**Background**

Glazing contractors set heavy panes into facades, shopfronts and glass roofs where a crane can't reach. Four or more people lift them by hand, or the job waits. We need a battery-powered, walk-behind vacuum lifter that one operator can drive through a building and use to place a pane. Sixty a year are planned.

**Goals**

- Carry 625 kg panes. Set them upright with their middle 2.8 m up, and flat overhead at 3.4 m.
- Take a pane from a rack ahead or at either side. Turn it in its own plane, even when gripped 60 mm off its centre of gravity.
- Work one shift of 30 panes and 2 km of travel, then recharge overnight (12 h) from a 230 V, 16 A socket.
- Drive at 3.5 km/h unladen and climb short 10% ramps.

**Constraints**

- With its pane gripper stripped down by hand tools, pass a doorway 950 mm wide and 2,000 mm high. Complete, be no longer than 3.0 m.
- Mass at most 1,400 kg. A site crane must be able to hoist the machine.
- Factor of at least 1.33 against tipping forward on level ground. Floors may slope 2.5° sideways.
- EN 13155: after any single failure the grip still holds twice the rated pane. It holds the pane for 5 minutes without power. A stop halts every motion but never drops the glass.
- 24 V system, 3.5 kW of drives in total, to suit our service stock.
- Rain and cement dust.
- Direct cost under €24,000.

We are a medium-sized machine builder. We and our regular suppliers can machine, cast, forge, mould, cut, form, weld and coat, and we buy hydraulics and electrics from the trade.

# The design

**What 625 kg does to a narrow machine**

The pane hangs ahead of the front wheels, so forward tipping rules the layout. From the head's tilt pin to the glass, the wrist, side shift, turning drive and cups need 643 mm. With the tilt pin at x 1,590 and the front axle at x 1,340, the glass overhangs by 893 mm: 625 × 0.893 = 558 kg m.

My piece-by-piece sum gives about 1,260 kg with its centre 0.67 m behind the axle, or about 845 kg m. The factor is 1.51. Fourteen ballast plates of 15 mm, about 267 kg, sit beside the spine some 1.2 m behind the axle. Without them about 530 kg m remains and the machine tips. Legs reaching forward under the pane would save this weight, but they would hit the wall or sill where the glass has to go.

**Reaching up without reaching out**

A fixed boom that reaches 3.4 m overhead at 55° must be about 1.78 m long. Level, it adds 0.28 m of overhang and the factor falls to 1.15. So the boom telescopes: 1.5 m from pivot to tilt pin, plus 800 mm of stroke.

- Upright, 55° and 625 mm out: the pane's middle is at 3.10 m with 625 kg.
- Overhead, fully out: the cups reach 3.83 m.

The permitted load falls with outreach, down to 215 kg level and fully out. The controller enforces this.

The outer boom is 110 × 110 × 5 tube, the inner 90 × 90 × 8, both S355. Fully out, the pads are 344 mm apart and the front one carries about 27 kN. That bends the outer tube with 9.3 kN m, or 139 MPa. Acetal pads with shims take up the tubes' rolling tolerance. On the inner tube's 66 mm flat, the front pad sees 5 MPa.

**Lift, telescope and tilt**

Electric screws would each need their own motor and brake. One 2 kW power pack serves four cylinders, and valves on the three boom cylinders hold the load.

- **Lift**, 63 mm bore: 46.8 kN at 150 bar on a 513 mm lever gives about 24 kN m with the boom level. The load needs 17. At 55° it gives 15.5 kN m, while the pane alone takes 11.0 and the boom and head roughly 3.5 more. That leaves 7% on an estimate, so boom and head must be weighed; at the 2.8 m asked, the pane takes only 9.7.
- **Telescope**, 50 mm bore: 29.4 kN against 14 kN.
- **Tilt**: the head must turn through 135°. A cylinder acting straight on its 164 mm crank would fall to cos 67.5° = 38% of its best lever at both ends, about 2.4 kN m. A rocker and a 300 mm link keep 6.2 kN m for an upright pane on the raised boom, which needs 4.6.

**Turning the pane and facing sideways**

A bought slew drive with a self-locking worm turns the pane. Its rated 450 N m covers 625 kg held 73 mm off centre. The side shift runs ±50 mm on two 35 mm bars.

The head swings ±90° by hand on a 30 mm kingpin and locks every 30°. A powered swing would need another drive, valve and hoses for a motion made once per pane. The cost aim decides against it. The 16 mm locking pin carries 26 kN at worst, 130 MPa in shear.

**Keeping a swung pane from twisting the frame**

Swung sideways, the pane twists the frame with 625 × 9.81 × 0.48 = 2.9 kN m, and the head adds 0.3. An open tub is soft in twist. A bent 4 mm plate between the frame plates therefore closes them and the floor into a box. Two fold-out stabilisers catch a lean. Unless both read "out", a swung head keeps the boom drawn in and no higher than level.

**Wheels**

Laden, the front axle carries about 1,670 kg, or 835 kg a wheel. Solid 16 × 6-8 tyres are rated at 1,495 kg. Drive goes to this axle through a stock transaxle with a differential and spring brake.

The rear pair steers by tiller. Six 20 mm plates fill the leg between its tyres and serve as counterweight. The rear axle doesn't rock, so one wheel can take the whole rear load over a step, an estimated 1,144 kg. At the 25 mm journal that gives 11.2 kN × 43 mm / 1,534 mm³ = 314 MPa, so axle and spindle are quenched and tempered 42CrMo4.

**Two grips on one pane**

Six 380 mm cups sit 60° apart, each 440 mm from the hub's middle. Every other cup belongs to the same circuit, and each of the two circuits has its own pump, check valve and tank. Each circuit has 0.326 m². At −0.75 bar and a friction of 0.6 it holds 14.7 kN, where twice the pane needs 12.3. The alarm is set at that vacuum.

Four such cups on 780 mm arms, with two 280 mm ones at top and bottom, would bear a long pane further out. But a circuit would then hold only 12.4 kN, with its centre of grip 0.2 m off the hub. With the pane turned 90°, that twist uses up more than the 1% in hand. Equal cups grip centrally. Even 60 mm off the centre of gravity, twice the pane adds only 12.3 × 0.06 / (3 × 0.44) = 0.56 kN to the 4.1 kN on each cup, which holds 4.9. That is upright: with the glass leaning 31° under the cups, the worst one, pulled 0.6 kN harder by the offset, holds only 0.6 × (8.15 − 2.1 − 0.6) = 3.3 kN against 4.0.

Six large cups on 780 mm arms would grip as well, but with the boom low the bottom one would reach the floor, and its holder would strike the hood as the head tilts down. At 440 mm the floor stays clear. With two cups side by side at the bottom, the empty head also passes the hood by about 10 mm with the boom level. The smallest pane is 1.14 × 1.26 m.
 The stop cuts drives, valves and release coils through two channels, while the vacuum stays live.

**Making sixty a year**

Castings would need patterns for every bracket, and sixty sets a year don't repay them. Frame, boom fittings and head are laser-cut plate and sawn tube, MAG-welded. Bearing bosses are bored after welding, because heat moves them. Hoods and battery covers are 2 mm folded sheet. Pins are turned 42CrMo4. Weldments are powder-coated or zinc-plated against rain. Most head and linkage joints run in self-lubricating bronze; the boom pivot, rocker, tilt pin and steering have grease nipples.

**Hoses and cables**

Six oil and two vacuum lines leave the hood beside the lift cylinder. They turn through bent pipes into a chain of 110 mm bend radius on the boom's right side. Only vacuum, side-shift oil and cables cross the wrist, nearly all in a hanging loop. The slew motor has its own unbroken supply cable.

**Assembly and service**

1. Weld the frame; fit transaxle, steering leg, wheels and ballast.
2. Set in the lift cylinder and vacuum units, then the deck with its hydraulics and electrics.
3. Pin on the outer boom, slide in the inner one, fit the telescope cylinder and chain.
4. Add rocker, head, tilt cylinder, side shift and cup frame.
5. Fit hoses, batteries and hoods.

With the mouth cover, wiper and pad screws off, the front pads and shims slide out. The hood leads have 200 mm of slack, so the hood can be set aside still connected.

**Check against the brief**

- **625 kg upright at 2.8 m, overhead at 3.4 m:** met, 3.10 and 3.83 m.
- **Side pick-up, 2.5° side slope:** to be tested. The controller allows 3°, with both stabilisers out for the full load chart.
- **Turning 60 mm off centre:** met, 73 mm at rated torque.
- **One shift:** to be tested. Lifting 0.4, travel 0.3, vacuum 0.8 and controls 0.2 kWh make 1.7 of the batteries' 3.6.
- **Overnight charge:** met, 150 Ah × 1.15 / 20 A = 8.6 h from empty, which leaves 3.4 h for the slow last stage.
- **3.5 km/h:** met, 310°/s on a 410 mm tyre give 4.0.
- **10% ramp:** met for short climbs. Unladen it needs 1.5 kN; the peak is 2.9 and the continuous rating 1.0.
- **Doorway:** met, 832 of 950 mm over the tyres and 1.79 of 2.0 m high, arms off.
- **Length:** met, 2.63 of 3.0 m with the tiller straight.
- **Mass:** met on paper. The specification's nominal figure is 1,100 kg, my sum 1,260, the limit 1,400; a weighing must settle it.
- **Tipping, 1.33:** to be tested. By my sum it is at least 1.5 over the whole load chart; at the nominal 1,100 kg, with the same centre of mass, it would be 1.32 and just miss. The weighing decides how much ballast stays or must be added.
- **Crane hoisting:** to be proof-loaded at the tail eyes and nose plates.
- **Grip after a failure:** missed with a leaning pane off centre. Upright, on clean, dry glass, my sum passes, turned or not. The remaining circuit holds 14.7 kN for the 12.3 needed; with the pane 60 mm off centre, its worst cup carries 4.7 of 4.9 kN. Leaning 31°, that cup slips; larger cups or a deeper alarm vacuum must cure this before release. Wet or dusty panes must be wiped first.
- **Five minutes without power:** to be tested.
- **Stop:** to be tested.
- **24 V, 3.5 kW:** met, 2.0 pack + 1.2 traction + 0.12 slew + 0.1 vacuum = 3.4 kW.
- **Rain and dust:** to be tested.
- **Cost:** not costed; a priced parts list with shop hours must be set against the €24,000. Hand swing, hand steering, stock drives and plate without tooling serve it.

Weak spots:

- At the tilt's lower end only 4 kN m is left. With the boom at 55° the pane takes 3.4 and the head most of the rest. Unless the weighed head leaves a margin, the cylinder needs a larger bore or the controller a tilt limit with a pane gripped.
- Steering unladen at a standstill is heavy: 0.6 × 6.33 kN × 152 mm / 4 = 144 N m, near 390 N at the grips. This stays open: the 0.37 m left in length allows a tiller that halves it, or steering needs power. The buyer has yet to name the force allowed.
- On a side slope with the head swung, the worst front tyre reaches an estimated 92% of its rating. Work this out again from the weighed machine; if it exceeds the rating, the swung load must come down.
- The cups bear a pane only out to 0.63 m from the hub's middle. Laid flat, a long, thin pane bends further than it would on long arms; the least glass thickness for each length has still to be worked out.

design.py (build123d, millimetres) builds the pieces and their assembly, and ends with product, the parts list, where each made piece names the folder of its shop programs. Its other words: bodies: what moves as one, the first standing still; joins: how the copies of a body hold; joints: a tree, each at 0 in the pose drawn; stops: copies that meet at the end of a range; loops: pins that close a linkage; rolls: how it runs on the floor; springs: their two ends; cables: drawn only; order: each copy with the way it comes from, and how far; show: about six seconds of the product at work; along: threaded on before the wire is fixed; beside: lies by the product; carries: the load of its use; yearly: how many are made in a year; spec: the ratings, loads, sizes and flows of such a product; drives: what moves each axis; tools: tool points with their payload. Part 1 of 6:

FILE: design.py
"""Glazing robot, 625 kg: a tiller-steered vacuum lifter with a telescopic boom and a four-axis head.

x runs forward, y to the left, z up from the floor.
"""

import math
from functools import cache

from build123d import *


STEER_ANGLE, HEAD_PITCH, HUB_TURN = 44, 8, 30  # the cup frame is parked with two cups side by side at the bottom, which clears the hood

# Ranges
STEER_LOCK, LIFT_RANGE, TELESCOPE_STROKE, TILT_RANGE, SWING_LOCK, SHIFT, CUP_TRAVEL = 90, (-18, 55), 800, (-45, 90), 90, 50, 15

# Fits and threads
PLAY, WELD_GAP, LEAD_IN = 0.04, 0.4, 0.5
BUSH_PRESS, CUP_PRESS, RING_PRESS = 0.06, 0.04, 0.016  # bronze bushes; tapered roller cups, P7; ball bearings, N7
PITCH = {3: 0.5, 4: 0.7, 5: 0.8, 6: 1, 8: 1.25, 10: 1.5, 12: 1.75, 16: 2}
CLEAR = {3: 3.4, 4: 4.5, 5: 5.5, 6: 6.6, 8: 9, 10: 11, 12: 13.5}
SMALL_PIN, LARGE_PIN, BOOM_PIN, CROSS_BOLT_HOLE, ARM_PIN_HOLE, PAD_HOLE, SLEEVE_BORE, COLLAR_T = 25, 30, 40, 10.2, 12.2, 8.2, 12.5, 6
NIPPLE_D, NIPPLE_L = 6, 5.5  # grease nipples DIN 71412 A
G14, G14_PITCH = 13.157, 1.337  # G1/4, ISO 228
FINE_D, FINE_PITCH = 16, 1.5  # M16 x 1.5: bulkhead unions, hose nuts, glands and index plungers
UNION_FLATS, HOSE_NUT_FLATS = 22, 19  # cutting ring fittings 10L, ISO 8434-1
SWITCH_D, SWITCH_PITCH, SWITCH_L, SWITCH_GAP, SWITCH_NUT_H = 12, 1, 60, 2, 4  # proximity switches M12 x 1

# Wheels: solid rubber 16 x 6-8 on rims with four bolts on a 100 circle
TYRE_D, TYRE_W, RIM_D, RIM_W, TREAD_COUNT = 410, 152, 203, 136, 40
RIM_BED = [(RIM_D / 2, RIM_W / 2), (RIM_D / 2, RIM_W / 2 - 22), (90, RIM_W / 2 - 34)]  # seat and well, as (radius, z): the tyre is vulcanised onto them
STEER_X, AXLE_X, TRACK, REAR_TRACK, AXLE_Z = 30, 1340, 680, 286, TYRE_D / 2
WHEEL_PCD, WHEEL_PILOT, WHEEL_DISC, FLANGE_D, FLANGE_T = 100, 66, 6, 125, 12
HUB_IN, HUB_OUT, JOURNAL, BEARING_OD, BEARING_W = -43, 37, 25, 52, 15  # bearing 6205

# Frame
SPINE, SPINE_Z, TAIL_X, SPINE_CAP = (100, 200, 6, 10), 530, -220, 6  # width, height, wall, corner
COLUMN, COLUMN_LEAN, COLUMN_FOOT, COLUMN_TOP, COLUMN_CAP = (160, 100, 6, 10), 17.5, (390, 430), 1165, 12
SPINE_CORE, TAIL_CORE_X, FRONT_CORE_X, COLUMN_CORE, COLUMN_CORE_S = (80, 180), (-212, -12), (72, 245), (140, 80), (25, 185)  # counterweight bars in spine and column
COLUMN_LOOP_S = 620
SPINE_CORE_Z, COLUMN_CORE_X = SPINE_Z - SPINE[1] / 2 + SPINE[2] + SPINE_CORE[1] / 2, COLUMN[2] - (COLUMN[0] - COLUMN_CORE[0]) / 2  # each lies on a wall
FRAME_Y, FRAME_T, PLATE_T = SPINE[0] / 2, 10, 6
TUB_Y, TUB_REAR, TUB_MID, TUB_FRONT, TUB_Z = 165, 445, 1120, 1500, 125
TUB_IN, FLOOR_Z, DECK_Z, DECK_X = TUB_Y - PLATE_T, TUB_Z + PLATE_T, 330, (654, 1488)
DECK_TOP = DECK_Z + PLATE_T
DECK_SCREWS = [(x, s * (FRAME_Y + FRAME_T / 2)) for x in (662, 1108) for s in (1, -1)]
DRAIN_D, DRAINS = 16, [(700, 0), *[(616, s * y) for y in (76, 143) for s in (1, -1)]]  # in all three bays
TUNNEL_X, TUNNEL_Z, TUNNEL_T, TUNNEL_GAP = 660, 300, 4, 10  # with floor and frame plates it makes a torsion box; water runs under its rear wall to the drain
SADDLE_Z, SADDLE_T, SADDLE_L, SADDLE_BOLT_Y, SADDLE_PITCH = 235, 15, 112, 186, 84
BALLAST_T, BALLAST_COUNT, BALLAST_BARS, BALLAST_BAR_D = 15, 7, [(-96, 518), (368, 518)], 20
TRAY_X, TRAY_Y, TRAY_Z, TRAY_TOP, TRAY_T = (470, 1090), 360, 190, 423, 4
BATTERY, BATTERY_POLE, STRAP_PITCH = (513, 189, 200), (-220, 60), 565  # DIN size A
BATTERY_AT = (sum(TRAY_X) / 2, (TUB_Y + TRAY_Y) / 2, TRAY_Z + TRAY_T)
COVER_T, COVER_SCREWS = 2, [(507, 300), (1053, 300)]
HOOD_KINK, HOOD_SLOPE, HOOD_SEAM, HOOD_NOSE, HOOD_FRONT, HOOD_HEM, NOSE_HEM = (722, 642), 9.5, 1135, 1455, (1528, 458), 425.5, 380
HOOD_SCREWS = [(473, 442), (473, 510), (1118, 442), (1118, 510), (1180, 510), (1412, 410)]
STRIP_X, STRIP_SCREWS, TUB_GLAND = (TUB_REAR, TRAY_X[0] - 1), [(457, z) for z in (150, 290, 360)], (1170, 150)
AERIAL_AT, AERIAL_STUD = (660, 110), 14  # along and across the hood's slope
ISOLATOR_S, INLET_S, EARTH_S, PANEL_PITCH, PANEL_HOLE = 55, 150, 205, 76, 54  # along the hood's slope
HOSE_PLATE_Z, HOSE_PLATE_T, HOSE_PLATE_AT, HOSE_PLATE_FRONT = 628, 8, (575, -108), 78
UNION_PITCH = 40  # room for a spanner
UNIONS = [(u * UNION_PITCH, v * UNION_PITCH) for v in (-0.5, 0.5) for u in (1.5, 0.5, -0.5, -1.5)]  # six oil lines and two vacuum lines
HOSE_GLANDS, UNION_L, UNION_SOCKET, FILTER_L = [(-100, v) for v in (30, 0, -30)], 24, 12, 72
PIPE, ELBOW, U_PIPE, NOSE_PIPE_L = (10, 1.5), (32, 40, 30, 30), (75, 61, 95), 150  # outside, wall; leg, angle, radius, leg; leg, mean radius, leg

# Stabilisers
STAB_PIVOT, STAB_TILT, STAB_BAR, STAB_REACH, STAB_TAIL = (960, 335, 143), 10, (40, 40), 520, 45
STAB_LOCK, STAB_WEB_X, STAB_WEB_T, STAB_T, SLEEVE_D, SLEEVE_L, ROLLER_D, ROLLER_W = 58, 52, 12, 15, 20, STAB_BAR[1] + 1, 78, 50
STAB_STOP, POST_BEVEL = (STAB_BAR[0] + STAB_T) / 2, 6  # the post stops the bar both ways and ties the clevis plates to the web; its bevels are welded flush
RIB_Z, RIB_SNIPE = 205, 10  # the rib's top at the tub's side; its corner clears the frame plate's weld
STAB_SWITCH_Y = 52  # outboard of the pin, where the switch sees the bar that is swung out

# Steering, on two tapered roller bearings 32008
SPINDLE_D, CONE_OD, CONE_W, HEADSTOCK_D, HEADSTOCK_BORE, HEADSTOCK_Z, HEADSTOCK_SEAT = 40, 68, 19, 78, 60, (404, 636), 41
SEAL, SEAL_SUNK, HEADSTOCK_NIPPLE = (50, CONE_OD, 8), 1, 15  # shaft seals DIN 3760 in both mouths; the nipple lies between the lower seal and its bearing
LEG_TOP, LEG_TOP_T, LEG_T, LEG_COUNT, LEG_R, LEG_DROP, REAR_AXLE_D, SPINDLE_SPIGOT = 400, 15, 20, 6, 180, 150, 32, 48  # the leg fills the room between the tyres, as counterweight
SPINDLE_BEVEL, SHOULDER_R = 9, 0.8  # the spindle's foot is welded right through the leg's top; the shoulders' fillets clear the bearings' corners
TILLER, TILLER_Z, TILLER_KNEE, TILLER_RISE, TILLER_ARM, TILLER_BOLT_Z, TILLER_PIN = (60, 60, 4, 8), 648, 770, 30, 240, 682, 30
TILLER_END = (-TILLER_ARM * math.cos(math.radians(TILLER_RISE)), TILLER_KNEE + TILLER_ARM * math.sin(math.radians(TILLER_RISE)))
HEAD_SCREWS, CRADLE_SCREWS, STOP_BUTTON_AT, STOP_LUG_W = [(u, v) for u in (-41, 41) for v in (-22, 22)], [(-25, 62), (25, 62)], (-85, 0, 38), 20
THROTTLES, TILLER_HEAD_L, TILLER_GLAND_Z = [(-150, s * 46, 33) for s in (1, -1)], 175, 754
CRADLE_W, CRADLE_DEPTH, CRADLE_Z, CRADLE_LIP, CRADLE_TOP = 132, 72, 46, 26, 95  # the horns stay 25 under the raised boom's tail
TRANSMITTER_AT = (200, 560)

# Boom: side view, as (x, z)
PIVOT, LIFT_FOOT, LIFT_EYE = (90, 1250), (535, 290), (605, 1265)
BOOM, BOOM_Z, BOOM_X, JIB, JIB_X = (110, 110, 5, 10), 1355, (-225, 940), (90, 90, 8, 12), (-105, 1290)
CHEEK_T, NOSE_T, LUG_T, LUG_Y = 10, 20, 15, 26
NOSE_Y = JIB[0] / 2 + NOSE_T
TAIL_FRAME_T, TAIL_COVER_T, TAIL_SCREWS = 10, 3, [(u, v) for u in (-40, 40) for v in (-40, 40)]
MOUTH_X, MOUTH_T, WIPER_T, MOUTH_COVER_T, JIB_TAIL, JIB_TAIL_L = (900, 1022), 12, 3, 5, 80, 100  # the collar round the boom's mouth; the square bar that ends the jib
MOUTH_W, MOUTH_SCREWS = BOOM[0] + 2 * MOUTH_T, [(u, s * (BOOM[1] + MOUTH_T) / 2) for u in (-30, 30) for s in (1, -1)]
PAD, SHIM_T, FRONT_PAD_X, REAR_PAD_X = (80, 80, 8.35), 1.5, 981, -163  # shims of 0.5 to 3 set each pad's play to the tubes as rolled
PAD_PEGS, PAD_SCREWS, PAD_WEAR, SEAM_GROOVE = [(u, 0) for u in (-25, 25)], [(u, v) for u in (-25, 25) for v in (-20, 20)], 3, (20, 1.5)
TELE_ROD_EYE, TELE_BARREL_EYE, LIFTING_EYE, NOSE_EYE, SHACKLE_HOLE, LASHING_X = (-45, 1464), (1120, 1464), (-161, 1462), (1200, 1505), 32, 848
TILT_PIVOT, ROCKER_PIVOT, TILT_FOOT, ROCKER_LINK, ROCKER_ROD, LINK_L = (1590, 1337), (1370, 1354), (530, 1595), 307, 407, 300
BOSS_D, BOSS_BORE, PIVOT_BOSS_D, PIVOT_BORE, LINK_EYE_D, LINK_BORE, BUSH_FLANGE = 60, 38, 70, 50, 46, 31, 3.5
FORK_W, EYE_W = 2 * (LUG_Y + LUG_T), 2 * LUG_Y - 1
CAP_T, CAP_SCREW_L, PIN_HEAD_T, PIN_FLAT, KEEPER, KEEPER_GAP = 7, 20, 5, 1.5, (8, 30), 0.3  # the flat stands that far outside the shank
CHAIN_Y, CHAIN_W, CHAIN_H, CHAIN_R, CHAIN_BEND_X, CHAIN_LINK, CHAIN_FOOT_X, CHAIN_END_X = -132, 104, 55, 110, -70, 57.5, 450, 1150
CHAIN_TOP = BOOM_Z + BOOM[1] / 2  # the upper run's underside
CHAIN_LOW = CHAIN_TOP - 2 * CHAIN_R
CHAIN_TRAY_X, GUIDE_X, CARRIER_X, CHAIN_OUT, SHEET_T, CARRIER_T = (145, 604), (470, 887), (1125, 1290), -194, 3, 5
UNION_PLATE_X, GAUGE_PLATE_X, UNION_PLATE_T, UNION_PLATE_Y, UNION_PLATE_W = 572, 1276, 8, -146, 152
LAMP_AT, LAMP_PITCH, GAUGES, UNION_Z, PLATE_GLANDS = (1170, -222), 30, [(-27, 108), (27, 108)], 40, [(60, 98), (-60, 98)]
BOOM_SENSOR_X, WIRE_SENSOR_X, SENSOR_PITCH, WIRE_END, WIRE_POST, SENSOR_SCREW = 620, 800, 70, (1070, 1380), 20, 4

# Head: from the tilt pin, as (x, z)
CRANK, HEAD_Z, BRACKET_FRONT, BRACKET_T, BRACKET_HOLE, KINGPIN_X = (35, 160), 60, 115, 12, 50, 165
SHIFT_X, SHIFT_DEPTH, SHIFT_W, SHIFT_H, RAIL_T, END_T, SWING_LUG_T = 340, 70, 400, 400, 20, 15, 20
INDEX_R, INDEX_STEP, INDEX_RIM, SWING_STOP_R, SWING_STOP_D = 125, 30, 22, 54, 16
TONGUE_R, TONGUE_W, TONGUE_ANGLE, MODULE_AT = 163, 16, 30, (175, 145)  # the switch over the tongue sees it only with the head straight
INDEX_PIN, INDEX_STROKE, INDEX_HOLE, PLUNGER_THREAD = 10, 12, 10.5, 36  # the stabilisers' plungers
SWING_PIN, SWING_STROKE, SWING_THREAD, SWING_PITCH, PLUNGER_NUT_H = 16, 20, 24, 2, 12  # the head's plunger: 26 kN, 130 MPa in shear, with 625 kg swung and laid flat
GUIDE_D, GUIDE_PITCH, GUIDE_BORE, SHIFT_CYL_Z = 35, 230, 42, 60
CARRIAGE_X, CARRIAGE_W, CARRIAGE_T, CARRIAGE_CHEEK_T = 372, 240, 12, 20
SLEW_H, SLEW_PCD, HUB_PCD, ROTARY_PCD, HUB_D, HUB_T = 70, 190, 120, 68, 310, 15
SLEW_D, SLEW_RING_D, PILOT_D, PILOT_L = 220, 170, 48, 5  # one bore centres slew drive and rotary union
DOWEL, DOWEL_SHANK, DOWEL_TAPER, DIAMOND_LAND = (8, 10), (6, 9), 2, 1.6  # locating pins DIN 6321: a round one places the hub, a diamond one clocks it
DOWEL_PLAY, DOWEL_PRESS, DOWEL_ROOM = 0.01, 0.016, 0.3  # head g6 in the slew ring, shank n6 in the hub plate; the blind hole's floor keeps the pin from working out
DOWELS_AT = (0, HUB_PCD / 2), (0, -HUB_PCD / 2)
HEAD_SENSOR_AT = (78, 60)
TOP_LUG_Z = HEAD_Z + SHIFT_H / 2 - RAIL_T - BUSH_FLANGE - SWING_LUG_T
LOW_LUG_Z = HEAD_Z - SHIFT_H / 2 + RAIL_T + BUSH_FLANGE + 1

# Cup frame: angle and radius of each cup; every other one is on the same circuit, which so grips centrally
CUPS = [(30, 440), (150, 440), (210, 440), (330, 440), (90, 440), (270, 440)]
ARM, SOCKET, SOCKET_R, ARM_START, ARM_PIN_R, ARM_PIN_PITCH = (40, 40, 4, 6), (50, 50, 4.5, 7), (72, 250), 80, 205, 100
SOCKET_STOCK_WALL = 5  # sockets and holders are broached to size, which takes out the tube's seam
HOLDER, KNOB_AT, KNOB_L, ARM_SHORT_OF = (-110, 28), -70, 55, 30
LARGE_CUP, CUP_SEAT, CUP_PLATE_T, CUP_BOSS, CUP_PORT_R, CUP_STANDOFF = (380, 260), 18, 10, 44, 48, 124
CUP_THREAD, CUP_CHANNELS, CUP_CHANNEL = 24, 6, (6, 3)  # width and depth
STEM_D, STEM_BUSH_D, STEM_FLANGE, SPRING, SPRING_FREE = 20, 25, 4, (29, 2.5, 40), 52  # outside, wire, fitted length
MANIFOLD, MANIFOLD_R, MANIFOLD_BORE_Z, MANIFOLD_PORTS, MANIFOLD_SCREWS = (86, 30, 45), 84, 27, (26, 48, 70), (15, 55)

# Under the hood: middle (x, y) and the pitch of the two screws along x and y
ON_DECK = {
    "Pump block": ((860, 78), (0, 136)), "Valve block": ((765, -87), (196, 0)), "Pump controller": ((935, -108), (0, 80)),
    "Traction controller": ((1050, -108), (0, 80)), "Contactor": ((925, -28), (66, 0)), "Main fuse": ((1035, -26), (96, 0)),
    "Control box": ((1290, -76), (0, 140)), "Charger": ((1270, 82), (230, 0)), "Radio receiver": ((1445, 82), (0, 116)),
}
ON_FLOOR = {"Vacuum pump": ((530, 110), (130, 0)), "Vacuum valve": ((680, 110), (84, 0)), "Tank foot": ((870, 110), (246, 40))}
ON_BULKHEAD = ((110, 540), (0, 92))  # the vacuum alarm, as (y, z)
EARTH_AT, TOOTHED_T, EARTH_LUG = (1136, 146), 0.7, (22, 0.8, 2.6)  # the lug's reach, thickness and barrel radius
FOOT_T, TANK, TANK_L, TANK_END_T = 4, (80, 180, 3, 6), 200, 8
BOX, BOX_WALL, BOARD, BOARD_Z = (220, 120, 92), 3, (170, 100, 1.6), 12
BOARD_SCREWS = [(u, v) for u in (-80, 0, 80) for v in (-45, 45)]
LID_SCREWS = [(u, v) for u in (-101, 101) for v in (-51, 51)]
GLAND_Z, UPPER_GLAND_Z = 40, 70
BOX_GLANDS = [(s, y, GLAND_Z) for s in (-1, 1) for y in (-30, 0, 30)] + [(s, y, UPPER_GLAND_Z) for s, y in ((1, 0), (-1, 15), (-1, -15))]
BOARD_PLUGS = [(s * 72, 0.9 * y) if z == GLAND_Z else (s * 57, 0.45 * y) for s, y, z in BOX_GLANDS]

# Cylinders: bore, rod, outside, barrel length, closed length, stroke, pin, widths of the two eyes
CYLINDERS = {
    "lift": (63, 40, 75, 775, 814, 590, LARGE_PIN, 2 * FRAME_Y - 1, EYE_W),
    "telescope": (50, 36, 60, 990, TELE_BARREL_EYE[0] - TELE_ROD_EYE[0], TELESCOPE_STROKE, SMALL_PIN, JIB[0] - 1, EYE_W),
    "tilt": (63, 28, 73, 650, 688, 460, SMALL_PIN, JIB[0] - 1, EYE_W),
}
HOLDING_VALVE_X, VALVE_HALF_W, PORT_PITCH, ADAPTER_HEX, ADAPTER_L = {"lift": 400, "telescope": 190, "tilt": 95}, 22, 50, 6, 18
TEE_L, TEE_BRANCH = 36, (17, 12)  # the branch's reach and height
SHIFT_BARREL_L, PISTON_L, GLAND_L, HOSE_ELBOW = 180, 36, 45, (72, 52)  # an elbow's reach and height


# Geometry

def polar(r, angle, about=(0, 0)):
    return about[0] + r * math.cos(math.radians(angle)), about[1] + r * math.sin(math.radians(angle))


def ring(pcd, count, start=0):
    return [polar(pcd / 2, start + 360 * k / count) for k in range(count)]


def bearing_to(a, b):
    return math.degrees(math.atan2(b[1] - a[1], b[0] - a[0]))


def tan(angle):
    return math.tan(math.radians(angle))


def hood_top(x):
    return x, HOOD_KINK[1] - (x - HOOD_KINK[0]) * tan(HOOD_SLOPE)


def screw_pair(place):
    """The two screws of a unit, from its middle."""
    return [(s * place[1][0] / 2, s * place[1][1] / 2) for s in (-1, 1)]


def moved(spots, by):
    return [(u + by[0], v + by[1]) for u, v in spots]


# The tilt linkage: the link's length sets the rocker's angle
CRANK_PIN = polar(math.hypot(*CRANK), bearing_to((0, 0), CRANK) - HEAD_PITCH, TILT_PIVOT)
CRANK_SPAN = math.dist(ROCKER_PIVOT, CRANK_PIN)
ROCKER_ANGLE = bearing_to(ROCKER_PIVOT, CRANK_PIN) + math.degrees(math.acos((ROCKER_LINK**2 + CRANK_SPAN**2 - LINK_L**2) / (2 * ROCKER_LINK * CRANK_SPAN)))
LINK_PIN, TILT_EYE = polar(ROCKER_LINK, ROCKER_ANGLE, ROCKER_PIVOT), polar(ROCKER_ROD, ROCKER_ANGLE, ROCKER_PIVOT)
COLUMN_L = (COLUMN_TOP - COLUMN_FOOT[1]) / math.cos(math.radians(COLUMN_LEAN))
COLUMN_HEAD = polar(COLUMN_L, 90 + COLUMN_LEAN, COLUMN_FOOT)
SPINE_END = COLUMN_FOOT[0] - (SPINE_Z - COLUMN_FOOT[1]) * tan(COLUMN_LEAN) - COLUMN[0] / 2 / math.cos(math.radians(COLUMN_LEAN))
COLUMN_BAR = polar(math.dist(COLUMN_FOOT, BALLAST_BARS[1]), bearing_to(COLUMN_FOOT, BALLAST_BARS[1]) - COLUMN_LEAN)  # where the ballast bar crosses the column
STAB_SWITCH = polar(STAB_SWITCH_Y, -STAB_TILT, STAB_PIVOT[1:])


# Sketches and features that many pieces share

ARC = "arc"


def face(*corners):
    """A flat face through corners (u, v), rounded corners (u, v, radius) and arcs (u, v, ARC) from one neighbour to the other."""
    spots, ends, edges = [Vector(*c[:2]) for c in corners], [], []
    for k, c in enumerate(corners):
        before, here, after = spots[k - 1], spots[k], spots[(k + 1) % len(spots)]
        r = c[2] if len(c) > 2 else 0
        if r is ARC:
            ends.append((before, here, after))
        elif r:
            back, on = (before - here).normalized(), (after - here).normalized()
            half = math.radians(back.get_angle(on)) / 2
            ends.append((here + back * (r / math.tan(half)), here + (back + on).normalized() * (r / math.sin(half) - r), here + on * (r / math.tan(half))))
        else:
            ends.append((here, None, here))
    for (a, middle, b), following in zip(ends, ends[1:] + ends[:1]):
        if middle is not None:
            edges.append(Edge.make_three_point_arc(a, middle, b))
        if (following[0] - b).length > 1e-6:
            edges.append(Edge.make_line(b, following[0]))
    flat = Face(Wire(edges))
    return flat if flat.normal_at().Z > 0 else -flat


def outline(*corners, mode=Mode.ADD):
    add(face(*corners), mode=mode)


def rectangle(u0, u1, v0, v1, r=0, mode=Mode.ADD):
    outline((u0, v0, r), (u1, v0, r), (u1, v1, r), (u0, v1, r), mode=mode)


def holes(d, *spots):
    with Locations(*spots):
        Circle(d / 2, mode=Mode.SUBTRACT)


def round_end(centre, r, start, end):
    """An arc of an outline, from one bearing to another."""
    return [polar(r, start, centre), (*polar(r, (start + end) / 2, centre), ARC), polar(r, end, centre)]


def about(datum):
    """The sketch plane of a plate whose own origin is that point of the side view."""
    return Plane(origin=(-datum[0], -datum[1], 0), x_dir=(1, 0, 0), z_dir=(0, 0, 1))


def half_section(*corners):
    """Corners (radius, z) of a turned shape."""
    return Plane.XZ * face(*corners)


def tube_section(plane, w, h, wall, r):
    with BuildSketch(plane) as s:
        RectangleRounded(w, h, r)
        RectangleRounded(w - 2 * wall, h - 2 * wall, r - wall, mode=Mode.SUBTRACT)
    return s.sketch


def bent_section(plane, t, r, *line):
    """Sheet of thickness t on the left of a line, with inside radius r at each corner."""
    ways = [(Vector(*b) - Vector(*a)).normalized() for a, b in zip(line, line[1:])]
    near, far = [], []
    for spot, a, b in zip(line, ways[:1] + ways, ways + ways[-1:]):
        shift, turn = Vector(-a.Y - b.Y, a.X + b.X) * (t / (1 + a.dot(b))), a.cross(b).Z
        radii = (0, 0) if abs(turn) < 1e-9 else (r + t, r) if turn > 0 else (r, r + t)
        near.append((*spot, radii[0]))
        far.append((spot[0] + shift.X, spot[1] + shift.Y, radii[1]))
    return plane * face(*near, *far[::-1])


def aim(spot, way):
    """A place whose z points that way."""
    return Plane(origin=spot, z_dir=way).location


def rod(d, a, b, mode=Mode.ADD):
    with Locations(aim(a, Vector(b) - Vector(a))):
        Cylinder(d / 2, math.dist(a, b), align=(Align.CENTER, Align.CENTER, Align.MIN), mode=mode)


def drill(d, a, b):
    rod(d, a, b, Mode.SUBTRACT)


def block(x0, x1, y0, y1, z0, z1, r=0, mode=Mode.ADD):
    extrude(Plane.XY.offset(z0) * face((x0, y0, r), (x1, y0, r), (x1, y1, r), (x0, y1, r)), z1 - z0, dir=(0, 0, 1), mode=mode)


def hexagon(flats, z0, z1, mode=Mode.ADD):
    extrude(Plane.XY.offset(z0) * face(*ring(flats / math.cos(math.pi / 6), 6)), z1 - z0, dir=(0, 0, 1), mode=mode)


def tap_drill(d, pitch=None):
    return round((d - (pitch or PITCH[d])) * 20) / 20


def tapped(d, spot, way, depth, pitch=None, drilled=None):
    """A blind thread, drilled three pitches deeper unless a depth is given."""
    core, bottom = tap_drill(d, pitch) / 2, drilled or depth + 3 * (pitch or PITCH[d])
    cut = half_section((0, 0), (d / 2, 0), (d / 2, depth), (core, depth), (core, bottom), (0, bottom + core * tan(31)))
    revolve(aim(spot, way) * cut, Axis(spot, way), mode=Mode.SUBTRACT)


def countersunk(d, spot, way, through, sunk=0):
    """A hole for an ISO 10642 screw."""
    rim = 1.12 * d + sunk
    cut = half_section((0, 0), (rim, 0), (CLEAR[d] / 2, rim - CLEAR[d] / 2), (CLEAR[d] / 2, through), (0, through))
    revolve(aim(spot, way) * cut, Axis(spot, way), mode=Mode.SUBTRACT)


def seats(d, t, *spots, datum=(0, 0), z=0):
    """H7 holes for pins and bushes through a plate, with a lead-in at each end."""
    r = d / 2
    for u, v in moved(spots, (-datum[0], -datum[1])):
        cut = half_section((0, 0), (r + LEAD_IN, 0), (r, LEAD_IN), (r, t - LEAD_IN), (r + LEAD_IN, t), (0, t))
        revolve(Pos(u, v, z) * cut, Axis((u, v, 0), (0, 0, 1)), mode=Mode.SUBTRACT)


def mitre(spot, way):
    """Saws off what lies that way of a point."""
    split(bisect_by=Plane(origin=spot, z_dir=way), keep=Keep.BOTTOM)


def socket(spot, way, d=9):
    """The collar of a keyed socket on a bought unit."""
    revolve(aim(spot, way) * half_section((d / 2, -1), (d / 2 + 2, -1), (d / 2 + 2, 9), (d / 2, 9)), Axis(spot, way))


def foot(place, w, l):
    """The base plate of a bought unit, with its two screw holes."""
    block(-w / 2, w / 2, -l / 2, l / 2, 0, FOOT_T, 4)
    for u, v in screw_pair(place):
        drill(CLEAR[6], (u, v, 0), (u, v, FOOT_T))


# Frame

def make_spine():
    with BuildPart() as p:
        extrude(tube_section(Plane.YZ.offset(TAIL_X + SPINE_CAP), *SPINE), 600)
        mitre((SPINE_END, 0, 0), (1, 0, tan(COLUMN_LEAN)))
        drill(HEADSTOCK_D + WELD_GAP, (STEER_X, 0, -SPINE[1]), (STEER_X, 0, SPINE[1]))
        x, z = BALLAST_BARS[0]
        drill(BALLAST_BAR_D + 0.5, (x, -SPINE[0], z - SPINE_Z), (x, SPINE[0], z - SPINE_Z))
    return p.part


def make_spine_core(x0, x1):
    w, h = SPINE_CORE
    with BuildPart() as p:
        block(x0, x1, -w / 2, w / 2, -h / 2, h / 2)
        x, z = BALLAST_BARS[0][0], BALLAST_BARS[0][1] - SPINE_CORE_Z
        if x0 < x < x1:
            drill(BALLAST_BAR_D + 1, (x, -w, z), (x, w, z))
    return p.part


def make_tail_core():
    return make_spine_core(*TAIL_CORE_X)


def make_front_core():
    return make_spine_core(*FRONT_CORE_X)


def make_spine_cap():
    with BuildPart() as p:
        with BuildSketch():
            RectangleRounded(SPINE[0], SPINE[1], SPINE[3])
        extrude(amount=SPINE_CAP)
    return p.part


def make_headstock(seat_d=CONE_OD - CUP_PRESS):
    length, r, seat, rim = HEADSTOCK_Z[1] - HEADSTOCK_Z[0], HEADSTOCK_D / 2, seat_d / 2, CONE_OD / 2 + 1
    with BuildPart() as p:
        end = [(HEADSTOCK_BORE / 2, HEADSTOCK_SEAT), (seat, HEADSTOCK_SEAT), (seat, rim - seat), (rim, 0), (r - 1, 0), (r, 1)]
        revolve(half_section(*end, *[(u, length - v) for u, v in end[::-1]]))
        drill(NIPPLE_D, (-r, 0, HEADSTOCK_NIPPLE), (0, 0, HEADSTOCK_NIPPLE))
    return p.part


def make_stop_lug():
    with BuildPart() as p:
        with BuildSketch():
            outline((0, 0), (0, 24, 2), (-20, 24, 4), (-40, 0))
        extrude(amount=STOP_LUG_W)
    return p.part


def make_column():
    with BuildPart() as p:
        extrude(tube_section(Plane.XY.offset(-50), *COLUMN), COLUMN_L + 100)
        mitre((0, 0, 0), (-tan(COLUMN_LEAN), 0, -1))
        mitre((0, 0, COLUMN_L), (tan(COLUMN_LEAN), 0, 1))
        x, z = COLUMN_BAR
        drill(BALLAST_BAR_D + 0.5, (x, -COLUMN[1], z), (x, COLUMN[1], z))
    return p.part


def make_column_core():
    (w, h), x, z = COLUMN_CORE, COLUMN_BAR[0] - COLUMN_CORE_X, COLUMN_BAR[1]
    with BuildPart() as p:
        block(-w / 2, w / 2, -h / 2, h / 2, *COLUMN_CORE_S)
        drill(BALLAST_BAR_D + 1, (x, -h, z), (x, h, z))
    return p.part


def make_column_cap():
    with BuildPart() as p:
        with BuildSketch():
            RectangleRounded(172, 104, 8)
        extrude(amount=COLUMN_CAP)
    return p.part


def make_column_lug():
    base = COLUMN_TOP + COLUMN_CAP
    with BuildPart() as p:
        with BuildSketch(about(PIVOT)):
            outline((COLUMN_HEAD[0] - 78, base), (COLUMN_HEAD[0] + 78, base), (COLUMN_HEAD[0] + 66, base + 45, 20), *round_end(PIVOT, 46, 58, 218))
            holes(PIVOT_BOSS_D + WELD_GAP, PIVOT)
        extrude(amount=LUG_T)
    return p.part


def make_boss(d, bore, length, greased=False):
    with BuildPart() as p:
        end = [(bore / 2, 1), (bore / 2 + 1, 0), (d / 2 - 1, 0), (d / 2, 1)]
        revolve(half_section(*end, *[(u, length - v) for u, v in end[::-1]]))
        if greased:  # into the room between the two bushes
            drill(NIPPLE_D, (-d / 2, 0, length / 2), (0, 0, length / 2))
    return p.part


def make_pivot_boss():
    return make_boss(PIVOT_BOSS_D, PIVOT_BORE, COLUMN[1], greased=True)


def make_frame_plate():
    with BuildPart() as p:
        with BuildSketch(about(LIFT_FOOT)):
            outline((405, FLOOR_Z), (TUB_MID, FLOOR_Z), (TUB_MID, DECK_Z), (630, DECK_Z, 40), (460, 615, 20), (200, 615, 15), (200, 440, 10), (290, 425, 120), (378, 290, 200))
            holes(BALLAST_BAR_D + 0.5, BALLAST_BARS[1])
            rectangle(740, 990, 180, 260, 39, Mode.SUBTRACT)
        extrude(amount=FRAME_T)
        seats(LARGE_PIN, FRAME_T, LIFT_FOOT, datum=LIFT_FOOT)
        for x, _ in DECK_SCREWS[::2]:
            tapped(5, (x - LIFT_FOOT[0], DECK_Z - LIFT_FOOT[1], FRAME_T / 2), (0, -1, 0), 13)
    return p.part


def make_floor():
    with BuildPart() as p:
        with BuildSketch(about((TUB_REAR, 0))):
            rectangle(TUB_REAR, TUB_MID + PLATE_T, -TUB_IN, TUB_IN)
            holes(6, *[spot for place in ON_FLOOR.values() for s in (1, -1) for spot in moved(screw_pair(place), (place[0][0], s * place[0][1]))])
            holes(DRAIN_D, *DRAINS)
        extrude(amount=PLATE_T)
    return p.part


def make_throat_plate():
    with BuildPart() as p:
        with BuildSketch():
            rectangle(-FRAME_Y, FRAME_Y, 0, COLUMN_FOOT[1] - FLOOR_Z - 10)
        extrude(amount=PLATE_T)
    return p.part


def make_tunnel_plate():
    length, drop = TUB_MID - TUNNEL_X, TUNNEL_Z - FLOOR_Z - TUNNEL_GAP
    with BuildPart() as p:
        extrude(bent_section(Plane.XZ, TUNNEL_T, 2 * TUNNEL_T, (length, 0), (0, 0), (0, -drop)), FRAME_Y, both=True)
    return p.part


def make_rear_bulkhead():
    with BuildPart() as p:
        with BuildSketch(about((0, FLOOR_Z))):
            outline((FRAME_Y + FRAME_T, FLOOR_Z), (TUB_IN, FLOOR_Z), (TUB_IN, HOOD_KINK[1] - 4, 4), (FRAME_Y + FRAME_T, HOOD_KINK[1] - 4, 2))
            holes(6, *moved(screw_pair(ON_BULKHEAD), ON_BULKHEAD[0]))
        extrude(amount=PLATE_T)
    return p.part


def make_mid_bulkhead():
    with BuildPart() as p:
        with BuildSketch():
            rectangle(-TUB_IN, TUB_IN, 0, DECK_Z - FLOOR_Z)
            holes(50, (0, 130))
        extrude(amount=PLATE_T)
    return p.part


def make_front_plate():
    with BuildPart() as p:
        with BuildSketch():
            rectangle(-TUB_IN, TUB_IN, 0, 275)
            holes(40, (0, 60))  # lashing hole
        extrude(amount=PLATE_T)
    return p.part


def make_tub_side():
    left, right, notch = AXLE_X - SADDLE_L / 2, AXLE_X + SADDLE_L / 2, SADDLE_Z + SADDLE_T
    with BuildPart() as p:
        with BuildSketch(about((TUB_REAR, TUB_Z))):
            outline((TUB_REAR, TUB_Z), (left - 2, TUB_Z, 5), (left - 2, notch), (right + 2, notch), (right + 2, TUB_Z, 5), (TUB_FRONT, TUB_Z, 3), (TUB_FRONT, 405, 5), (1440, 445, 20), (1210, 530, 20), (TUB_REAR, 530, 5))
            holes(6, *HOOD_SCREWS, *STRIP_SCREWS)
            holes(FINE_D, TUB_GLAND)
            holes(60, LIFT_FOOT)  # way in for the cylinder's pin
            rectangle(510, 680, 375, 490, 15, Mode.SUBTRACT)  # battery cables
            rectangle(740, 1050, 375, 490, 15, Mode.SUBTRACT)
        extrude(amount=PLATE_T)
    return p.part


def make_tub_strip():
    with BuildPart() as p:
        with BuildSketch(about(STRIP_SCREWS[0])):
            rectangle(*STRIP_X, TUB_Z, HOOD_HEM - 1, 2)
            holes(CLEAR[6], *STRIP_SCREWS)
        extrude(amount=COVER_T)
    return p.part


def make_axle_saddle():
    with BuildPart() as p:
        with BuildSketch():
            rectangle(-SADDLE_L / 2, SADDLE_L / 2, -36, 20, 3)
            holes(12, (-SADDLE_PITCH / 2, 0), (SADDLE_PITCH / 2, 0))
        extrude(amount=SADDLE_T)
    return p.part


def make_hose_plate():
    with BuildPart() as p:
        with BuildSketch():
            rectangle(TUB_REAR + PLATE_T - HOSE_PLATE_AT[0], HOSE_PLATE_FRONT, -46, 46, 2)
            holes(FINE_D, *UNIONS, *HOSE_GLANDS)
        extrude(amount=HOSE_PLATE_T)
    return p.part


def make_ballast_plate():
    with BuildPart() as p:
        with BuildSketch(about(BALLAST_BARS[0])):
            outline((TAIL_X, 430, 3), (285, 430, 150), (378, 275, 300), (404, TUB_Z, 5), (TUB_REAR - 2, TUB_Z, 3), (TUB_REAR - 2, 635, 3), (TAIL_X, 635, 3))
            holes(BALLAST_BAR_D + 0.5, *BALLAST_BARS)
        extrude(amount=BALLAST_T)
    return p.part


def make_ballast_spacer():
    with BuildPart() as p:
        with BuildSketch(about(BALLAST_BARS[0])):
            rectangle(TAIL_X + 16, 198, SPINE_Z - 90, SPINE_Z + 90, 5)
            holes(BALLAST_BAR_D + 0.5, BALLAST_BARS[0])
        extrude(amount=FRAME_T)
    return p.part


def make_ballast_bar():
    half = TUB_Y - 4  # short of the stack, however the plates' thickness falls
    with BuildPart() as p:
        rod(BALLAST_BAR_D, (0, 0, -half), (0, 0, half))
        for s in (1, -1):
            tapped(10, (0, 0, s * half), (0, 0, -s), 26)
    return p.part


def make_ballast_washer():
    return make_boss(30, CLEAR[10], COLLAR_T)


def make_deck():
    with BuildPart() as p:
        with BuildSketch(about((DECK_X[0], 0))):
            rectangle(*DECK_X, 2 - TUB_IN, TUB_IN - 2, 6)
            holes(CLEAR[5], *DECK_SCREWS)
            holes(6, EARTH_AT, *[spot for place in ON_DECK.values() for spot in moved(screw_pair(place), place[0])])
            holes(44, (1156, 0))  # motor cables
        extrude(amount=PLATE_T)
    return p.part


# Battery boxes and hoods

def make_battery_tray():
    half, height, width = (TRAY_X[1] - TRAY_X[0]) / 2, TRAY_TOP - TRAY_Z, (TRAY_Y - TUB_Y) / 2
    with BuildPart() as p:
        extrude(bent_section(Plane.XZ, TRAY_T, TRAY_T + 1, (-half, height), (-half, 0), (half, 0), (half, height)), width, both=True)
        extrude(Plane.YZ * face((-width, -5), (width, -5), (width, height, 4), (-width, height, 4)), half, both=True, mode=Mode.INTERSECT)
        for s in (1, -1):
            drill(CLEAR[6], (s * STRAP_PITCH / 2, 0, 0), (s * STRAP_PITCH / 2, 0, TRAY_T))
    return p.part


def make_cover_tab():
    with BuildPart() as p:
        with BuildSketch():
            root = TRAY_X[0] + TRAY_T - COVER_SCREWS[0][0]
            outline((root, -20), (12, -14, 8), (12, 14, 8), (root, 20))
            holes(6, (0, 0))
        extrude(amount=PLATE_T)
    return p.part


def make_battery_strap():
    leg, tip, top = BATTERY[0] / 2, STRAP_PITCH / 2 + 12, BATTERY[2]
    with BuildPart() as p:
        extrude(bent_section(Plane.XZ, COVER_T, COVER_T, (-tip, 0), (-leg, 0), (-leg, top), (leg, top), (leg, 0), (tip, 0)), 20, both=True)
        for s in (1, -1):
            drill(CLEAR[6], (s * STRAP_PITCH / 2, 0, 0), (s * STRAP_PITCH / 2, 0, COVER_T))
    return p.part


def make_battery_cover():
    width, height = TRAY_Y - TUB_Y, TRAY_TOP - TRAY_Z
    with BuildPart() as p:
        extrude(bent_section(Plane.YZ, COVER_T, COVER_T, (0.5, height), (width, height), (width, 0)), (TRAY_X[1] - TRAY_X[0]) / 2, both=True)
        for x, z in COVER_SCREWS:
            drill(CLEAR[6], (x - BATTERY_AT[0], width, z - TRAY_Z), (x - BATTERY_AT[0], width + COVER_T, z - TRAY_Z))
    return p.part


def hood_blank(slope, *side):
    """A channel over the tub whose top passes through the kink, trimmed to a side view, with the screw holes that fall in it."""
    across = Plane(origin=(0, 0, 0), x_dir=(0, 1, 0), z_dir=(1, 0, -tan(slope)))
    extrude(bent_section(across, COVER_T, COVER_T, (-TUB_Y, -300), (-TUB_Y, -COVER_T), (TUB_Y, -COVER_T), (TUB_Y, -300)), 900, both=True)
    extrude(Plane.XZ * face(*[(c[0] - HOOD_KINK[0], c[1] - HOOD_KINK[1], *c[2:]) for c in side]), 200, both=True, mode=Mode.INTERSECT)
    for x, z in moved(HOOD_SCREWS, (-HOOD_KINK[0], -HOOD_KINK[1])):
        drill(CLEAR[6], (x, -200, z), (x, 200, z))


def square_cut(x):
    """Two points of an end of the sloping top, square to it through the bend."""
    return polar(6, 90 - HOOD_SLOPE, hood_top(x)), polar(-6, 90 - HOOD_SLOPE, hood_top(x))


HOOD_TOP = Plane(origin=(0, 0, 0), x_dir=(1, 0, -tan(HOOD_SLOPE)), z_dir=(tan(HOOD_SLOPE), 0, 1))


def make_rear_hood():
    seam = square_cut(HOOD_KINK[0])[1][0]
    with BuildPart() as p:
        hood_blank(0, (TUB_REAR, HOOD_HEM, 3), (seam, HOOD_HEM), (seam, 700), (TUB_REAR, 700))
        block(-300, HOSE_PLATE_AT[0] + HOSE_PLATE_FRONT + 10 - HOOD_KINK[0], -150, 62, -10, 10, 12, Mode.SUBTRACT)
    return p.part


def make_middle_hood():
    rear, front = square_cut(HOOD_KINK[0]), square_cut(HOOD_SEAM)
    with BuildPart() as p:
        hood_blank(HOOD_SLOPE, *rear, (rear[1][0], HOOD_HEM), (front[1][0], HOOD_HEM, 3), *front[::-1])
        with BuildSketch(HOOD_TOP):
            for s in (ISOLATOR_S, INLET_S):
                with Locations((s, 0)):
                    Circle(PANEL_HOLE / 2)
                with Locations((s, -PANEL_PITCH / 2), (s, PANEL_PITCH / 2)):
                    Circle(CLEAR[5] / 2)
            with Locations((EARTH_S, 0)):
                Circle(CLEAR[6] / 2)
        extrude(amount=-COVER_T, mode=Mode.SUBTRACT)
    return p.part


def make_front_hood():
    rear, front = square_cut(HOOD_SEAM + 2), square_cut(HOOD_NOSE)
    with BuildPart() as p:
        hood_blank(HOOD_SLOPE, *rear, (rear[1][0], NOSE_HEM, 3), (HOOD_FRONT[0], NOSE_HEM, 3), (*HOOD_FRONT, 4), *front[::-1])
        with BuildSketch(HOOD_TOP), Locations(AERIAL_AT):
            Circle(FINE_D / 2 + 0.25)
        extrude(amount=-COVER_T, mode=Mode.SUBTRACT)
    return p.part


def make_hood_nose():
    edge = square_cut(HOOD_NOSE)[1]
    tucked = polar(2 * COVER_T, bearing_to(HOOD_FRONT, edge), edge)  # under the hood's top
    line = moved([(HOOD_FRONT[0], NOSE_HEM), HOOD_FRONT, tucked], (-HOOD_FRONT[0], -HOOD_FRONT[1]))
    with BuildPart() as p:
        extrude(bent_section(Plane.XZ, COVER_T, COVER_T, *line), TUB_Y, both=True)
    return p.part


# Stabilisers: the bar swings out on a leaning pin, which brings its roller to 7 above the floor, where it catches a lean

def make_stabiliser_web():
    with BuildPart() as p:
        with BuildSketch(about(STAB_PIVOT[1:])):
            outline((TUB_Y, TUB_Z), (280, 108), (400, 92, 4), (400, TRAY_Z - 4, 4), (TRAY_Y - 5, TRAY_Z - 4), (TRAY_Y - 5, TRAY_Z), (TUB_Y, TRAY_Z))
            holes(SWITCH_D, STAB_SWITCH)
        extrude(amount=STAB_WEB_T)
    return p.part


def make_stabiliser_rib():  # in line with the web, whose moment it carries on into the torsion box
    inner = FRAME_Y + FRAME_T
    with BuildPart() as p:
        with BuildSketch(about((0, FLOOR_Z))):
            outline((inner, FLOOR_Z + RIB_SNIPE), (inner + RIB_SNIPE, FLOOR_Z), (TUB_IN, FLOOR_Z), (TUB_IN, RIB_Z), (inner + RIB_SNIPE, TUNNEL_Z), (inner, TUNNEL_Z))
        extrude(amount=STAB_WEB_T)
    return p.part


def make_clevis_top():
    with BuildPart() as p:
        with BuildSketch():
            outline((STAB_WEB_X, 42), (STAB_WEB_X, -42), (12, -76, 15), (-55, -62, 60), (-78, 0, 40), (-60, 42, 15))
            holes(12, (0, 0))
            holes(INDEX_HOLE, (-STAB_LOCK, 0), (0, -STAB_LOCK))
        extrude(amount=STAB_T)
    return p.part


def make_clevis_bottom():
    with BuildPart() as p:
        with BuildSketch():
            outline((STAB_WEB_X, 42), (STAB_WEB_X, -42), (15, -42, 8), (-30, -30, 25), (-30, 42, 10))
            holes(CLEAR[12], (0, 0))
        extrude(amount=STAB_T)
    return p.part


def make_clevis_post():
    stop, half = STAB_BAR[0] / 2, SLEEVE_L / 2
    with BuildPart() as p:
        with BuildSketch():
            outline((STAB_WEB_X, -half), (STAB_WEB_X, half), (stop + POST_BEVEL, half), (stop, half - POST_BEVEL), (stop, POST_BEVEL - half), (stop + POST_BEVEL, -half))
        extrude(amount=STAB_T)
    return p.part


def make_stabiliser_bar():  # from quenched and tempered square bar
    w, h = STAB_BAR
    with BuildPart() as p:
        block(-STAB_REACH, STAB_TAIL, -w / 2, w / 2, -h / 2, h / 2)
        drill(SLEEVE_D, (0, 0, -h), (0, 0, h))
        drill(FINE_D, (-STAB_LOCK, 0, -h), (-STAB_LOCK, 0, h))
        tapped(12, (-STAB_REACH, 0, 0), (1, 0, 0), 21)
    return p.part


def make_sleeve():
    return make_boss(SLEEVE_D - 0.1, SLEEVE_BORE, SLEEVE_L)


def make_roller():
    r, hub = ROLLER_D / 2, SLEEVE_L - 1
    with BuildPart() as p:
        revolve(half_section((SLEEVE_D / 2 + 0.1, 0), (r, 0, 8), (r, ROLLER_W, 8), (15, ROLLER_W), (15, hub), (SLEEVE_D / 2 + 0.1, hub)))
    return p.part


# Steering

def make_spindle():  # from quenched and tempered bar
    r, low, thread = SPINDLE_D / 2, HEADSTOCK_Z[0] + HEADSTOCK_SEAT - CONE_W - LEG_TOP, HEADSTOCK_Z[1] + 11 - LEG_TOP
    with BuildPart() as p:
        tip = (TILLER_PIN - PLAY) / 2
        spigot, foot_z = SPINDLE_SPIGOT / 2, 4 - LEG_TOP_T
        revolve(half_section((0, foot_z), (spigot - SPINDLE_BEVEL, foot_z), (spigot, foot_z + SPINDLE_BEVEL), (spigot, 0), (SEAL[0] / 2, 0), (SEAL[0] / 2, low - 1), (SEAL[0] / 2 - 1, low),
                             (r, low, SHOULDER_R), (r, thread - 1), (r - 1, thread), (tip, thread), (tip, 301), (tip - 1, 302), (0, 302)))
        drill(CROSS_BOLT_HOLE, (0, -r, TILLER_BOLT_Z - LEG_TOP), (0, r, TILLER_BOLT_Z - LEG_TOP))
    return p.part


def make_seal_ring():  # the upper seal runs on it
    return make_boss(SEAL[0], SPINDLE_D + PLAY, HEADSTOCK_SEAT - CONE_W)


def make_leg_top():
    with BuildPart() as p:
        with BuildSketch():
            RectangleRounded(190, LEG_COUNT * LEG_T + 12, 10)
            holes(SPINDLE_SPIGOT + WELD_GAP, (0, 0))
        extrude(amount=LEG_TOP_T)
    return p.part


def make_leg_plate():
    top = LEG_TOP - LEG_TOP_T - AXLE_Z
    with BuildPart() as p:
        with BuildSketch():
            outline((85, top), (-85, top), *round_end((0, 0), LEG_R, 140, 400))
            rectangle(-LEG_R, LEG_R, -2 * LEG_R, -LEG_DROP, mode=Mode.SUBTRACT)
            holes(REAR_AXLE_D + WELD_GAP, (0, 0))
        extrude(amount=LEG_T)
    return p.part

def make_rear_axle():  # from quenched and tempered bar
    shoulder, end = REAR_TRACK / 2 + HUB_IN, REAR_TRACK / 2 + HUB_OUT - 1
    with BuildPart() as p:
        half = [(REAR_AXLE_D / 2, shoulder), (JOURNAL / 2, shoulder, SHOULDER_R), (JOURNAL / 2, end - 1), (JOURNAL / 2 - 1, end), (8, end), (8, end + 28.5), (6.5, end + 30), (0, end + 30)]
        revolve(half_section(*[(u, -v, *r) for u, v, *r in half[::-1]], *half))
    return p.part


def make_rear_hub():
    r, seat = (WHEEL_PILOT - 0.1) / 2, (BEARING_OD - RING_PRESS) / 2
    with BuildPart() as p:
        revolve(half_section((seat + 0.5, HUB_IN), (r - 1, HUB_IN), (r, HUB_IN + 1), (r, -FLANGE_T), (FLANGE_D / 2, -FLANGE_T), (FLANGE_D / 2, 0), (r, 0), (r, HUB_OUT - 1), (r - 1, HUB_OUT), (seat + 0.5, HUB_OUT),
                             (seat, HUB_OUT - 0.5), (seat, HUB_OUT - BEARING_W), (23, HUB_OUT - BEARING_W), (23, HUB_IN + BEARING_W), (seat, HUB_IN + BEARING_W), (seat, HUB_IN + 0.5)))
        for u, v in ring(WHEEL_PCD, 4, 45):
            drill(12, (u, v, 0), (u, v, -FLANGE_T))
    return p.part


def make_hub_spacer():
    with BuildPart() as p:
        length = HUB_OUT - HUB_IN - 2 * BEARING_W
        revolve(half_section((13, 0), (16, 0), (16, length), (13, length)))
    return p.part


def make_hub_washer():
    return make_boss(32, 16.5, COLLAR_T)


def make_stop_plate():
    with BuildPart() as p:
        with BuildSketch():
            Circle(64)
            rectangle(-70, STOP_LUG_W / 2, -70, 70, mode=Mode.SUBTRACT)
            Circle(45)
            holes(TILLER[0] - 2 * TILLER[2], (0, 0))
        extrude(amount=PLATE_T)
    return p.part


def make_tiller_boss():
    with BuildPart() as p:
        add(make_boss(TILLER[0] - 2 * TILLER[2] - WELD_GAP, TILLER_PIN, 56))
        drill(CROSS_BOLT_HOLE, (0, -40, TILLER_BOLT_Z - TILLER_Z), (0, 40, TILLER_BOLT_Z - TILLER_Z))
    return p.part


def make_tiller_stem():
    base = TILLER_Z + PLATE_T
    with BuildPart() as p:
        extrude(tube_section(Plane.XY, *TILLER), 150)
        mitre((0, 0, TILLER_KNEE - base), (-tan(45 - TILLER_RISE / 2), 0, 1))
        drill(CROSS_BOLT_HOLE, (0, -40, TILLER_BOLT_Z - base), (0, 40, TILLER_BOLT_Z - base))
        drill(FINE_D, (20, 0, TILLER_GLAND_Z - base), (40, 0, TILLER_GLAND_Z - base))
    return p.part


def make_tiller_arm():
    with BuildPart() as p:
        extrude(tube_section(Plane.XY.offset(-30), *TILLER), TILLER_ARM + 60)
        mitre((0, 0, 0), (-tan(45 - TILLER_RISE / 2), 0, -1))
        mitre((0, 0, TILLER_ARM), (-tan(TILLER_RISE), 0, 1))
    return p.part


def make_tiller_plate():
    with BuildPart() as p:
        with BuildSketch():
            rectangle(-52, 52, -44, 78, 8)
            holes(CLEAR[6], *HEAD_SCREWS)
            holes(6, *CRADLE_SCREWS)
            holes(30, (0, 0))
        extrude(amount=PLATE_T)
    return p.part


def make_remote_cradle():
    y, front = CRADLE_W / 2, CRADLE_DEPTH
    with BuildPart() as p:
        extrude(bent_section(Plane.XY.offset(CRADLE_Z), COVER_T, COVER_T, (front + 3, y), (0, y), (0, -y), (front + 3, -y)), CRADLE_TOP, dir=(0, 0, 1))
        side_view = face((-5, CRADLE_Z), (front, CRADLE_Z), (front, CRADLE_Z + CRADLE_LIP, 6), (40, 80, 10), (28, CRADLE_TOP, 4), (12, CRADLE_TOP, 4), (10, 82, 3), (-5, 82))
        extrude(Plane.XZ * side_view, y + 5, both=True, mode=Mode.INTERSECT)
        for v, z in CRADLE_SCREWS:
            drill(CLEAR[6], (0, v, z), (COVER_T, v, z))
    return p.part


def make_cradle_floor():
    with BuildPart() as p:
        extrude(bent_section(Plane.XZ, COVER_T, COVER_T, (3 * COVER_T, 0), (CRADLE_DEPTH, 0), (CRADLE_DEPTH, CRADLE_LIP - 6)), CRADLE_W / 2 - COVER_T, both=True)
    return p.part


# Outer boom

def make_boom_tube():
    half, inner = BOOM[0] / 2, BOOM[0] / 2 - BOOM[2]
    with BuildPart() as p:
        extrude(tube_section(Plane.YZ.offset(BOOM_X[0]), *BOOM), BOOM_X[1] - BOOM_X[0])
        for x in (BOOM_SENSOR_X, WIRE_SENSOR_X):
            for s in (1, -1):
                drill(SENSOR_SCREW, (x + s * SENSOR_PITCH / 2, half, 0), (x + s * SENSOR_PITCH / 2, inner, 0))
    return p.part


def make_collar_plate(width=MOUTH_W, screws=MOUTH_SCREWS[::2]):
    """Four of them box the boom's mouth, and carry the front pads."""
    rear, front = (x - FRONT_PAD_X for x in MOUTH_X)
    with BuildPart() as p:
        with BuildSketch():
            rectangle(rear, front, -width / 2, width / 2)
            holes(8, *PAD_PEGS)
        extrude(amount=MOUTH_T)
        for y, _ in screws:
            tapped(6, (front, y, MOUTH_T / 2), (-1, 0, 0), 11)
    return p.part


def make_collar_side():
    return make_collar_plate(BOOM[1], screws=[])


def make_mouth_frame(gap, t):
    with BuildPart() as p:
        with BuildSketch():
            RectangleRounded(MOUTH_W + 4, MOUTH_W + 4, 3)
            RectangleRounded(JIB[0] + 2 * gap, JIB[1] + 2 * gap, JIB[3] + gap, mode=Mode.SUBTRACT)
            holes(CLEAR[6], *MOUTH_SCREWS)
        extrude(amount=t)
    return p.part


def make_wiper():
    return make_mouth_frame(0, WIPER_T)


def make_mouth_cover():  # with it off, the front pads and their shims slide out
    return make_mouth_frame(2.5, MOUTH_COVER_T)


def make_tail_frame():
    with BuildPart() as p:
        with BuildSketch():
            RectangleRounded(BOOM[0], BOOM[1], BOOM[3])
            holes(76, (0, 0))
            holes(6, *TAIL_SCREWS)
        extrude(amount=TAIL_FRAME_T)
    return p.part


def make_tail_cover():
    with BuildPart() as p:
        with BuildSketch():
            RectangleRounded(BOOM[0] - 4, BOOM[1] - 4, BOOM[3])
            holes(CLEAR[6], *TAIL_SCREWS)
        extrude(amount=TAIL_COVER_T)
    return p.part


def make_boom_cheek():
    with BuildPart() as p:
        with BuildSketch(about(PIVOT)):
            outline((-13, 1392, 10), (-13, 1240, 20), (80, 1192, 70), (200, 1215, 100), (482, 1236, 20), (510, 1305, 20), (510, 1392, 10))
        extrude(amount=CHEEK_T)
        seats(BOOM_PIN, CHEEK_T, PIVOT, datum=PIVOT)
    return p.part
